# Copper pail with a swinging handle

**Who and why**
- For people who cook on open hearths and campfires, and for restaurants that serve at the table.
- It carries water, milk or yoghurt, and warms food standing on a trivet or hanging over the fire.
- It should look like traditional Balkan and Anatolian copperware.

**Capacity and size**
- At least 4 litres to the brim. An everyday fill of at least 3 litres should be easy to judge by eye.
- Mouth at least 150 mm across, for a ladle and for washing.
- Stands on trivets with a top ring 180 mm across.
- Packs with its handle down in a space 280 x 280 x 210 mm high.
- No more than 2.5 kg empty.

**Handling**
- Room for a gloved hand 90 mm wide, and 90 mm between mouth and raised handle.
- The handle folds to either side, and can't come off in use.
- Hangs upright, full or empty.
- No raw sheet edge where hands go.

**Strength and service**
- Hangs with 200 N on the handle for one minute, with no lasting set.
- Filled to the brim, loses no drop in 30 minutes.
- Withstands flame, soot and sour milk. Meets EU food-contact rules (Regulation 1935/2004).

**Volume and cost**
- 500 a year.
- Works cost up to 90 euros each.
- Special tooling up to 5,000 euros in all.

**Who makes it**
- A small metalware workshop with shears, presses, rolls, lathes (turning and spinning), mills, drills, forging and brazing hearths, welding, tinning and polishing.
- Local suppliers offer castings, forgings, stampings, laser cutting, wire goods, fasteners, plating, enamelling and heat treatment.

---

## What the pail has to carry

Four litres is the least capacity. The shell below holds 4.6 litres, so water adds 45 N to an empty weight of about 20 N. The 200 N hanging test is thus three times the full load. It puts 100 N on each side of the handle. Fire rules out plastics, wood near the flame, and any soft-soldered joint that bears load.

## A shell that sits on the trivet and holds the tin

1. **One seamless copper shell.** A rolled wall with a separate bottom saves forming work, but puts a long joint in the flame and under the water. One disc leaves only the rivet holes to seal.

2. **Spinning.** Press tools for a waisted shell would consume the tooling budget at 500 a year. Spinning needs a mandrel. It must be split, because the foot is 214 mm across and the grooves above it only about 177 mm. The smallest corner radius is 2 mm, twice the wall.

3. **A flared foot.** A straight wall down from the 185 mm shoulder, with the same 3 mm corner, would leave a flat 179 mm across, so the pail would sit in the 180 mm ring on its rounded corner alone. The flare gives a 208 mm flat, a steadier stance and more face to the fire.

4. **A 1 mm wall.** The shell then weighs about 1.34 kg and the pail 2.0 kg. A 1.5 mm wall adds 0.67 kg and breaks the 2.5 kg limit. At brim depth the bottom sees 0.0016 MPa; as a clamped plate its stress is 0.75 x 0.0016 x 104² = 13 MPa, low even for soft copper. Spinning thins the side to about 0.8 mm.

5. **Bead and bulge.** A bead between two grooves, 118 mm up, stiffens the wall and marks the everyday fill of about 3.3 litres. The neck bulges to 190 mm above it. The rivets go there, above the usual liquid level.

6. **Tin inside.** It keeps sour milk off the copper. It melts at 232 °C, so the pail must never be heated empty. Over a campfire that will happen all the same, so before release the shell must change to copper sheet clad inside with stainless steel, and the rivets to heads and seals that stand the same heat; all that follows, including the model, still relies on tin for the lining and the rivet seals. Spinning trials must show whether the clad sheet takes the grooves, and its price has to be worked out against the 90 euros.

## A mouth that stays round and doesn't cut

7. **A wired rim.** A flat hem would cover the edge but add little stiffness. Instead the copper is rolled outward and down, 320 degrees round an 8 mm steel hoop, so the raw edge ends underneath. The rim is 200 mm outside and 180 mm inside.

8. **Hoop size.** If the eyes hold the handle's feet still, a 200 N pull draws them inward by about 200/π = 64 N. With the tipping of the lugs (decision 13), each lug pushes on the rim with about 225 N. As a closed ring, without help from the neck, the hoop sees 0.318 x 225 x 95 / 50.3 = 135 MPa, against 235 MPa for mild steel. A 6 mm hoop would see about 320 MPa. The hoop's ends only butt, midway between the lugs, and rely on the copper roll to hold them together. If the butt carries no bending, the factor rises from 0.318 to 0.379 and the stress to 161 MPa, still below 235 MPa.

## A handle that folds flat and stays hooked

9. **A swing bail.** A fixed hoop with 90 mm of hand room would stand at least 164.5 + 90 + 8 = 262 mm high, over the 210 mm packing height. Two side grips would pack well, but can't hang the pail. The bail swings about 187 degrees, from rim to rim, and the rim is its stop.

10. **8 mm rod in S355 steel.** With a point load at the crown and feet free to slide, the stress there is 100 N x 104 mm / 50.3 mm³ = 207 MPa, against 355 MPa. A 6 mm rod would reach 490 MPa. The arch has an 89 mm centreline radius, and its raised crown leaves at least 106 mm above the rim.

11. **Closed hooks.** A short open hook could jump out when the pail is set down. Each hook here passes through its eye from inside and returns along the arch, leaving a 2.5 mm gap. The eye's ring is 5 mm thick and can't pass.

## Eyes above the rim, rivets through a sloping neck

12. **Cast brass lugs.** Hooks straight through the wall would wear a 1 mm edge and leave open holes. Brazed lugs would soften the work-hardened neck. Riveted lugs avoid both. At 1,000 a year, sand casting from a match plate gives the traditional trefoil, the eye and the curved back together, without dies. The eye opens 14 mm for the 8 mm rod, so soot won't jam it. At rest the rod lies in it 3.5 mm above the level of the rim, and the pail hangs from well above its contents.

13. **Two rivets a lug.** Two stop it from turning. Each bears 50 N on the thinned wall: 50 / (5.2 x 0.8) = 12 MPa. The upward pull acts 10 mm outside the neck, and the inward pull 22 mm above the rim's middle, which is 15 mm above the rivets. Together they pull on the pair with (100 x 10 + 64 x 22) / 15 = 160 N. The stem bears on the side of the rim to take this moment.

14. **Rivets square to the wall.** Set square to the lug's face, they would meet the wall 17 degrees off, and an 11 mm head would gape by 3.4 mm. So the holes point at the pail's axis and rise 8 degrees outward. The slope is taken up at the outer end, in a sink in the lobe.

## Making it for 500 a year

- **Body:** copper disc, spun in stages with anneals, trimmed, drilled in a jig and tinned. The edge stays upright until the wire is in.
- **Rim wire:** mild steel rod rolled to a hoop, cut and tinned against rust.
- **Lug:** brass, sand cast on one flat parting with 2 degrees of draft; sunk and drilled in a jig, then tumbled.
- **Rivet:** turned from copper bar with its head finished. A heading tool doesn't pay for 2,000.
- **Bail:** rod bent in one plane with its hooks a little open, deburred, blackened and oiled. Inside radii are at least 10 mm, more than the rod's diameter.
- **Bought in:** sheet, bar, rod, rough lug castings and tin; no finished parts.

## Putting it together around the closed hooks

1. Tin and wash the body with its edge open, so that no flux is trapped in the rim.
2. Lay in the hoop and roll the copper over it.
3. Thread the lugs on the bail and close the hooks while the lugs hang loose. About 87 mm of rod lies beyond each eye, far too much to spring into two fixed lugs.
4. Spread the lugs, bring the shell between them and seat them over their holes.
5. Push the rivets through from inside, hold a dolly on each head and peen the outer end.
6. Raise the bail clear. Sweat each head to the lining with pure tin and a small flame, and wipe tin over it. This seals the hole and repairs the lining; it bears no load.
7. Wash, then test for leaks, swing and load.

## Against the brief

| Target | Verdict |
|---|---|
| 4 litres to the brim | Met: 4.6 |
| 3 litres, judged by eye | Met: about 3.3 at the bead |
| Mouth 150 mm | Met: 180 mm at the rim, about 175 mm at the grooves |
| 180 mm trivet | Met: 208 mm flat |
| 280 x 280 x 210 mm packing | Met: 246 mm over the hooks, 214 mm the other way, 187 mm high |
| 2.5 kg empty | Met: about 2.0 kg |
| Hand room | Met: 170 mm between the arch's legs; 106 mm above the rim at the crown, 93 mm at the edges of a 90 mm hand |
| Folds both ways, stays hooked | Met: 187 degrees; 2.5 mm gap against a 5 mm ring |
| Hangs upright | Met: hangs from about 182 mm up, above the rim |
| No raw edge | Met: turned under the rim |
| 200 N for a minute | To be tested; the sums leave margin in the hoop, the bail and the rivets' bearing, but the neck's bending under the rivets' 160 N pull has to be worked out before release |
| No leak in 30 minutes | To be tested |
| Flame, soot, sour milk | Missed if heated empty, as the tin melts; to be tested with contents, since the wall and rivet seals above the liquid run hotter |
| Food-contact rules | To be tested |
| Traditional look | To be judged on the first pail |
| 90 euros; 5,000 euros of tooling | Neither is shown: materials, castings and working hours must be priced against the first, and the split mandrel, match plate and jigs against the second, before release |

Trade-offs that I accept: the water in a brim-full pail stands above the rivets, so their tin seal matters; riveting bruises the lining and needs that repair; the bail can't be replaced without drilling out rivets, as a new one won't spring into two fixed lugs.

design.py (build123d, millimetres) builds the pieces and their assembly, and ends with product, the parts list, where each made piece names the folder of its shop programs. Its other words: bodies: what moves as one, the first standing still; joins: how the copies of a body hold; joints: a tree, each at 0 in the pose drawn; holds_by: the pair that keeps a setting, or hand, or load; stops: copies that meet at the end of a range; order: each copy with the way it comes from, and how far; show: about six seconds of the product at work; set: formed after fitting; slack: loose by nature, but captive; along: threaded on before the wire is fixed; carries: the load of its use; yearly: how many are made in a year; spec: the ratings, loads, sizes and flows of such a product; aside: pushed off its place meanwhile.

FILE: design.py
"""Tinned copper pail with a wired rim, two riveted brass lugs and an iron swing bail."""
from math import atan, cos, degrees, radians, sin, tan

from build123d import *


# The bottom is flat and seamless, and as thick as the disc
WALL = 1  # spinning thins the side to about 0.8; it is drawn even
RIM_D, HEIGHT = 200, 164.5
WIRE_D = 8  # steel hoop inside the rolled rim
WRAP = 320  # degrees that the copper is rolled round the wire
ROLL_R = WIRE_D / 2 + WALL
WIRE_R, WIRE_Z = RIM_D / 2 - ROLL_R, HEIGHT - ROLL_R
NECK_LEAN, BULGE_Z = 17, 149.5  # from this height the neck leans in, tangent to the wire
NECK_R = WIRE_R - WIRE_D / 2 * cos(radians(NECK_LEAN))
NECK_Z = WIRE_Z - WIRE_D / 2 * sin(radians(NECK_LEAN))
BULGE_R = NECK_R + (NECK_Z - BULGE_Z) * tan(radians(NECK_LEAN))
PROFILE = [  # corners of the outside: radius, height, rounding
    (0, 0, 0),
    (108, 0, 3),  # foot
    (94, 52, 200),  # waist
    (92.5, 102.5, 6),  # shoulder
    (88, 114.5, 2), (93, 118, 3), (89, 122.5, 2),  # bead between its grooves
    (95.5, 133.5, 20), (BULGE_R, BULGE_Z, 90),  # bulge
    (NECK_R, NECK_Z, 0),
]

# Lug: x across, y up from the rivets, z outward from the mould's parting
FACE_R, RIVET_Z, LUG_LEAN = 105, 146, 6  # where its face stands on the pail; the eye leans outward
FACE, BAR, BACK = 4, 7.5, 13  # from the parting to the face, to the cross bar's crest, and back into the neck
DRAFT, EDGE_R = 2, 1.8
LUG_W, STEM_W, STEM_BLEND = 51, 22, 8
EYE_Y, EYE_D, EYE_BORE = 28.5, 24, 14
LEAF_Y, STEP_Y = -25, 12
RIM_PLAY = 1.2  # above and below the rim: the stem bears on its side, and the rivets alone set the height
TREFOIL = [  # corners of the right half: x, y, rounding
    (0, LEAF_Y, 4.5), (11.5, -13, 12),  # leaf
    (6, -1.5, 0.8),  # notch
    (16.5, -11, 9), (LUG_W / 2, -6, 4), (LUG_W / 2, 5.5, 4), (18.5, 9, 9),  # lobe with a flat end
    (7, 5, 2), (STEM_W / 2, EYE_Y, 0),  # stem
]
RELIEF = [  # corners of the side view: y, z, rounding
    (LEAF_Y, -2 * BACK, 0), (LEAF_Y, 1.5, 0), (-15, FACE, 40),  # the leaf falls toward the wall
    (11, FACE, 3), (13.5, BAR, 2), (17.5, BAR, 2), (18, FACE, 1),  # cross bar
    (EYE_Y + EYE_D, FACE, 0), (EYE_Y + EYE_D, -FACE, 0),  # eye
    (STEP_Y, -FACE, 2), (STEP_Y, -2 * BACK, 0),  # step at the rim
]
LUG_PLACE = Pos(0, -FACE_R, RIVET_Z) * Rot(90 + LUG_LEAN, 0, 0) * Pos(0, 0, -FACE)
LUG_PLACES = [LUG_PLACE, Rot(0, 0, 180) * LUG_PLACE]

# Rivet: square to the wall, so that its head lies on it all round; z = 0 is where it meets the lug's face
RIVET_PITCH, GRIP = 37, 13.45  # the grip runs through lug and wall
RIVET_RISE = 8  # the lean of the neck at the holes
RIVET_SPLAY = degrees(atan(RIVET_PITCH / 2 / FACE_R))  # each points at the pail's axis
SHANK_D, HOLE_D = 5, 5.2  # upsetting swells the shank to fill the hole
SINK_D, SINK_DEPTH, SINK_ANGLE = 9.5, 1.5, 118  # sunk into the lobe with a drill's point, in line with the hole
END_D, END_H, END_EDGE = 7.5, 0.8, 0.6  # the end that is upset in the sink, and how far it stands out
FACET_Y, FACET_ANGLE = -1, 25  # a hammer facet takes its lower side down toward the lug's face
HEAD_D, HEAD_H, HEAD_EDGE = 11, 2, 1.5  # inside the pail, backed all round by the lobe
HEAD_CROWN = (HEAD_D ** 2 - HOLE_D ** 2) / 8 / NECK_R  # its underside follows the hollow of the neck
RIVET_HEAD = [(0, -GRIP - HEAD_H), (HEAD_D / 2, -GRIP - HEAD_H), (HEAD_D / 2, -GRIP - HEAD_CROWN)]  # radius, z
RIVET_PLACES = [Rot(0, 0, side) * Pos(way * RIVET_PITCH / 2, -FACE_R, RIVET_Z)
                * Rot(0, 0, way * RIVET_SPLAY) * Rot(90 - RIVET_RISE, 0, 0) for side in (0, 180) for way in (-1, 1)]
LUG_HOLES = [LUG_PLACE.inverse() * place for place in RIVET_PLACES[:2]]

# Bail: swings about its y axis, the crown toward +x
ROD_D, TIP_R = 8, 3
ARCH_R = 89  # a half circle
HOOK_R, HOOK_ANGLE = 14, 130
TAIL_R, TAIL_ANGLE, TAIL_L = 20, 93, 35  # the tail closes on the arch, and shuts the eye in
FLICK_ANGLE, FLICK_L = 25, 4
PIVOT_Z, DROOP = 172, 3.4  # it lies in the bottom of the eyes, and droops onto the rim
BAIL_PLACE = Pos(0, 0, PIVOT_Z) * Rot(0, DROOP, 0)
SWING = 180 + 2 * DROOP


def rounded(corners):
    """A line through corners (x, y, rounding)."""
    return FilletPolyline([c[:2] for c in corners], radius=[c[2] for c in corners[1:-1]])


def pail_form():
    """The pail as a solid, on which the lugs are bedded."""
    with BuildPart() as form:
        with BuildSketch(Plane.XZ):
            with BuildLine():
                wall = rounded(PROFILE)
                Polyline(wall @ 1, (0, NECK_Z), wall @ 0)
            make_face()
            with Locations((WIRE_R - ROLL_R, WIRE_Z)):
                RectangleRounded(4 * ROLL_R, 2 * (ROLL_R + RIM_PLAY), ROLL_R)
        revolve(axis=Axis.Z)
    return form.part


def make_body(wrap=WRAP):
    """With less wrap the rest of the edge stands straight, as it does before the rim is rolled."""
    with BuildPart() as body:
        with BuildSketch(Plane.XZ):
            with BuildLine():
                rounded(PROFILE)
                offset(amount=WALL, side=Side.LEFT)
            make_face()
            with BuildLine():
                roll = CenterArc((WIRE_R, WIRE_Z), ROLL_R - WALL / 2, 180 + NECK_LEAN, -wrap)
                if wrap < WRAP:
                    PolarLine(roll @ 1, roll.radius * radians(WRAP - wrap), direction=roll % 1)
            trace(line_width=WALL)
        revolve(axis=Axis.Z)
        with Locations(RIVET_PLACES):
            Hole(HOLE_D / 2, 2 * GRIP)
    return body.part


def make_rim_wire():
    with BuildPart() as wire:
        Torus(WIRE_R, WIRE_D / 2)  # its ends butt midway between the lugs, and are drawn as one
    return wire.part


def make_lug(drilled=True):
    with BuildSketch() as outline:
        with BuildLine():
            trefoil = rounded([(-x, y, r) for x, y, r in TREFOIL[:0:-1]] + TREFOIL)
            Line(trefoil @ 1, trefoil @ 0)
        make_face()
        with Locations((0, EYE_Y)):
            Circle(EYE_D / 2)
            fillet(outline.vertices().filter_by_position(Axis.Y, STEP_Y, EYE_Y - 1), STEM_BLEND)
            Circle(EYE_BORE / 2, mode=Mode.SUBTRACT)
    with BuildPart() as lug:
        for way in (1, -1):  # drafted both ways from the parting
            with BuildPart() as half:
                extrude(outline.sketch, amount=way * BACK)
                draft(half.faces().filter_by(Plane.XY, reverse=True), Plane.XY, way * DRAFT)
        with BuildSketch(Plane.YZ):
            with BuildLine():
                relief = rounded(RELIEF)
                Line(relief @ 1, relief @ 0)
            make_face()
        extrude(amount=LUG_W, both=True, mode=Mode.INTERSECT)
        fillet(lug.edges(Select.NEW), EDGE_R)
        add(LUG_PLACE.inverse() * pail_form(), mode=Mode.SUBTRACT)  # the back fits neck and rim
        if drilled:
            with Locations(LUG_HOLES):
                with Locations((0, 0, -SINK_DEPTH)):
                    CounterSinkHole(HOLE_D / 2, SINK_D / 2, counter_sink_angle=SINK_ANGLE)
    return lug.part


def make_rivet():
    throat, lip = (-SINK_DEPTH - (SINK_D - d) / 2 / tan(radians(SINK_ANGLE / 2)) for d in (HOLE_D, END_D))
    with BuildPart() as rivet:
        with BuildSketch(Plane.XZ) as half:
            Polygon(*RIVET_HEAD, (HOLE_D / 2, -GRIP), (HOLE_D / 2, throat), (END_D / 2, lip),
                    (END_D / 2, END_H), (0, END_H), align=None)
            for level, radius in ((0, HEAD_EDGE), (-1, END_EDGE)):
                fillet(half.vertices().group_by(Axis.Y)[level].sort_by(Axis.X)[-1], radius)
        revolve(axis=Axis.Z)
        split(bisect_by=Plane(Pos(0, FACET_Y, END_H) * Rot(FACET_ANGLE, 0, 0)), keep=Keep.BOTTOM)
    return rivet.part


def bail_bends(opened=0):
    """From the crown to one tip: radius, angle, and the straight that follows. The hook may stand so many degrees open."""
    return [(ARCH_R, -90, 0), (HOOK_R, HOOK_ANGLE - opened, 0),
            (TAIL_R, TAIL_ANGLE, TAIL_L + HOOK_R * radians(opened)), (HOOK_R, -FLICK_ANGLE, FLICK_L)]


def make_bail(opened=0):
    with BuildPart() as bail:
        with BuildLine():
            at, heading = Vector(HOOK_R + ARCH_R, 0), Vector(0, -1)
            for radius, angle, straight in bail_bends(opened):
                bend = JernArc(at, heading, radius, angle)
                at, heading = bend @ 1, bend % 1
                if straight:
                    at = Line(at, at + heading * straight) @ 1
            mirror(about=Plane.XZ)
        with BuildSketch(Plane(at, z_dir=heading)):
            Circle(ROD_D / 2)
        sweep()
        fillet(bail.faces().filter_by(GeomType.PLANE).edges(), TIP_R)
    return bail.part


if __name__ == "__main__":
    lug, rivet = make_lug(), make_rivet()
    assembly = Compound(children=[
        Location() * make_body(),  # Body-1
        Location((0, 0, WIRE_Z)) * make_rim_wire(),  # Rim wire-1
        *[place * lug for place in LUG_PLACES],  # Lug
        *[place * rivet for place in RIVET_PLACES],  # Rivet
        BAIL_PLACE * make_bail(),  # Bail-1
    ])

WATER_N, PROOF_N = 45, 200  # a filling to the brim, and the proof load of the hanging pail
RIVETED = {"Rivet-1": "Lug-1", "Rivet-2": "Lug-1", "Rivet-3": "Lug-2", "Rivet-4": "Lug-2"}
product = {
    "name": "Copper pail with swing bail",
    "yearly": 500,
    "pieces": {
        "Body": {"folder": "body", "material": "copper", "finish": "copper", "inside": "tin", "set": True},
        "Rim wire": {"folder": "rim_wire", "material": "mild steel S235", "finish": "tin"},
        "Lug": {"folder": "lug", "material": "brass CC754S", "finish": "brass"},
        "Rivet": {"folder": "rivet", "material": "copper", "finish": "copper", "set": True},  # its head is tinned
        "Bail": {"folder": "bail", "material": "structural steel S355", "finish": "blackened steel", "set": True},
    },
    "bodies": {"pail": ["Body-1"], "bail": ["Bail-1"]},
    # The edge is rolled round the wire. Each rivet is peened over its lug, and clamps the wall under its head
    "joins": [["Body-1", "Rim wire-1", "crimp"],
              *[[name, held, "stake"] for name in RIVETED for held in (RIVETED[name], "Body-1")],
              # Pure tin, sweated under each head and wiped over it after riveting, seals the hole and bears no load
              *[[name, "Body-1", "solder"] for name in RIVETED]],
    # The hooks also shift sideways in the eyes, and rise to their tops when the pail hangs
    "joints": [{"name": "swing", "type": "hinge", "on": "pail", "moves": "bail", "at": [0, 0, PIVOT_Z],
                "axis": [0, -1, 0], "range": [0, SWING], "slack": True, "holds_by": "hand"}],
    "stops": [{"joint": "swing", "at": end, "between": ["Bail-1", "Body-1"]} for end in (0, SWING)],
    "order": [
        {"group": "shell", "steps": [{"put": ["Body-1"]}, {"put": ["Rim wire-1"], "from": [0, 0, 1], "travel": 40}]},
        {"put": ["Bail-1"]},  # it takes the lugs first: its tails are far too long to spring into two fixed eyes
        {"put": ["Lug-1"], "along": "Bail-1"},
        {"put": ["Lug-2"], "along": "Bail-1"},  # the hooks are closed while the lugs hang loose, which spares the brass
        # The lugs swing outward on their hooks to let the lined and washed shell in
        {"put": ["@shell"], "from": [-1, 0, 0], "travel": 220, "aside": {"Lug-1": [2, -4, -1], "Lug-2": [2, 4, -1]}},
        # All four are set; last, the heads are soldered from inside with a small flame and rosin, clear of the raised bail
        *[{"put": [name], "from": -Plane(place).z_dir, "travel": 30} for name, place in zip(RIVETED, RIVET_PLACES)],
    ],
    "show": [{"move": {"swing": angle}, "seconds": 1.5} for angle in (SWING / 2, SWING, SWING / 2, 0)],
    "carries": [{"on": ["Body-1"], "newtons": WATER_N}],
    "spec": {"size": [214, None, 187], "grams": 2000,
             "loads": [{"on": "Bail-1", "newtons": PROOF_N, "way": Plane(BAIL_PLACE).x_dir,
                        "at": (BAIL_PLACE * Pos(HOOK_R + ARCH_R, 0)).position},
                       {"on": "Lug-1", "newtons": PROOF_N / 2, "way": [0, 0, 1],
                        "at": (LUG_PLACE * Pos(0, EYE_Y + EYE_BORE / 2)).position}]},
}
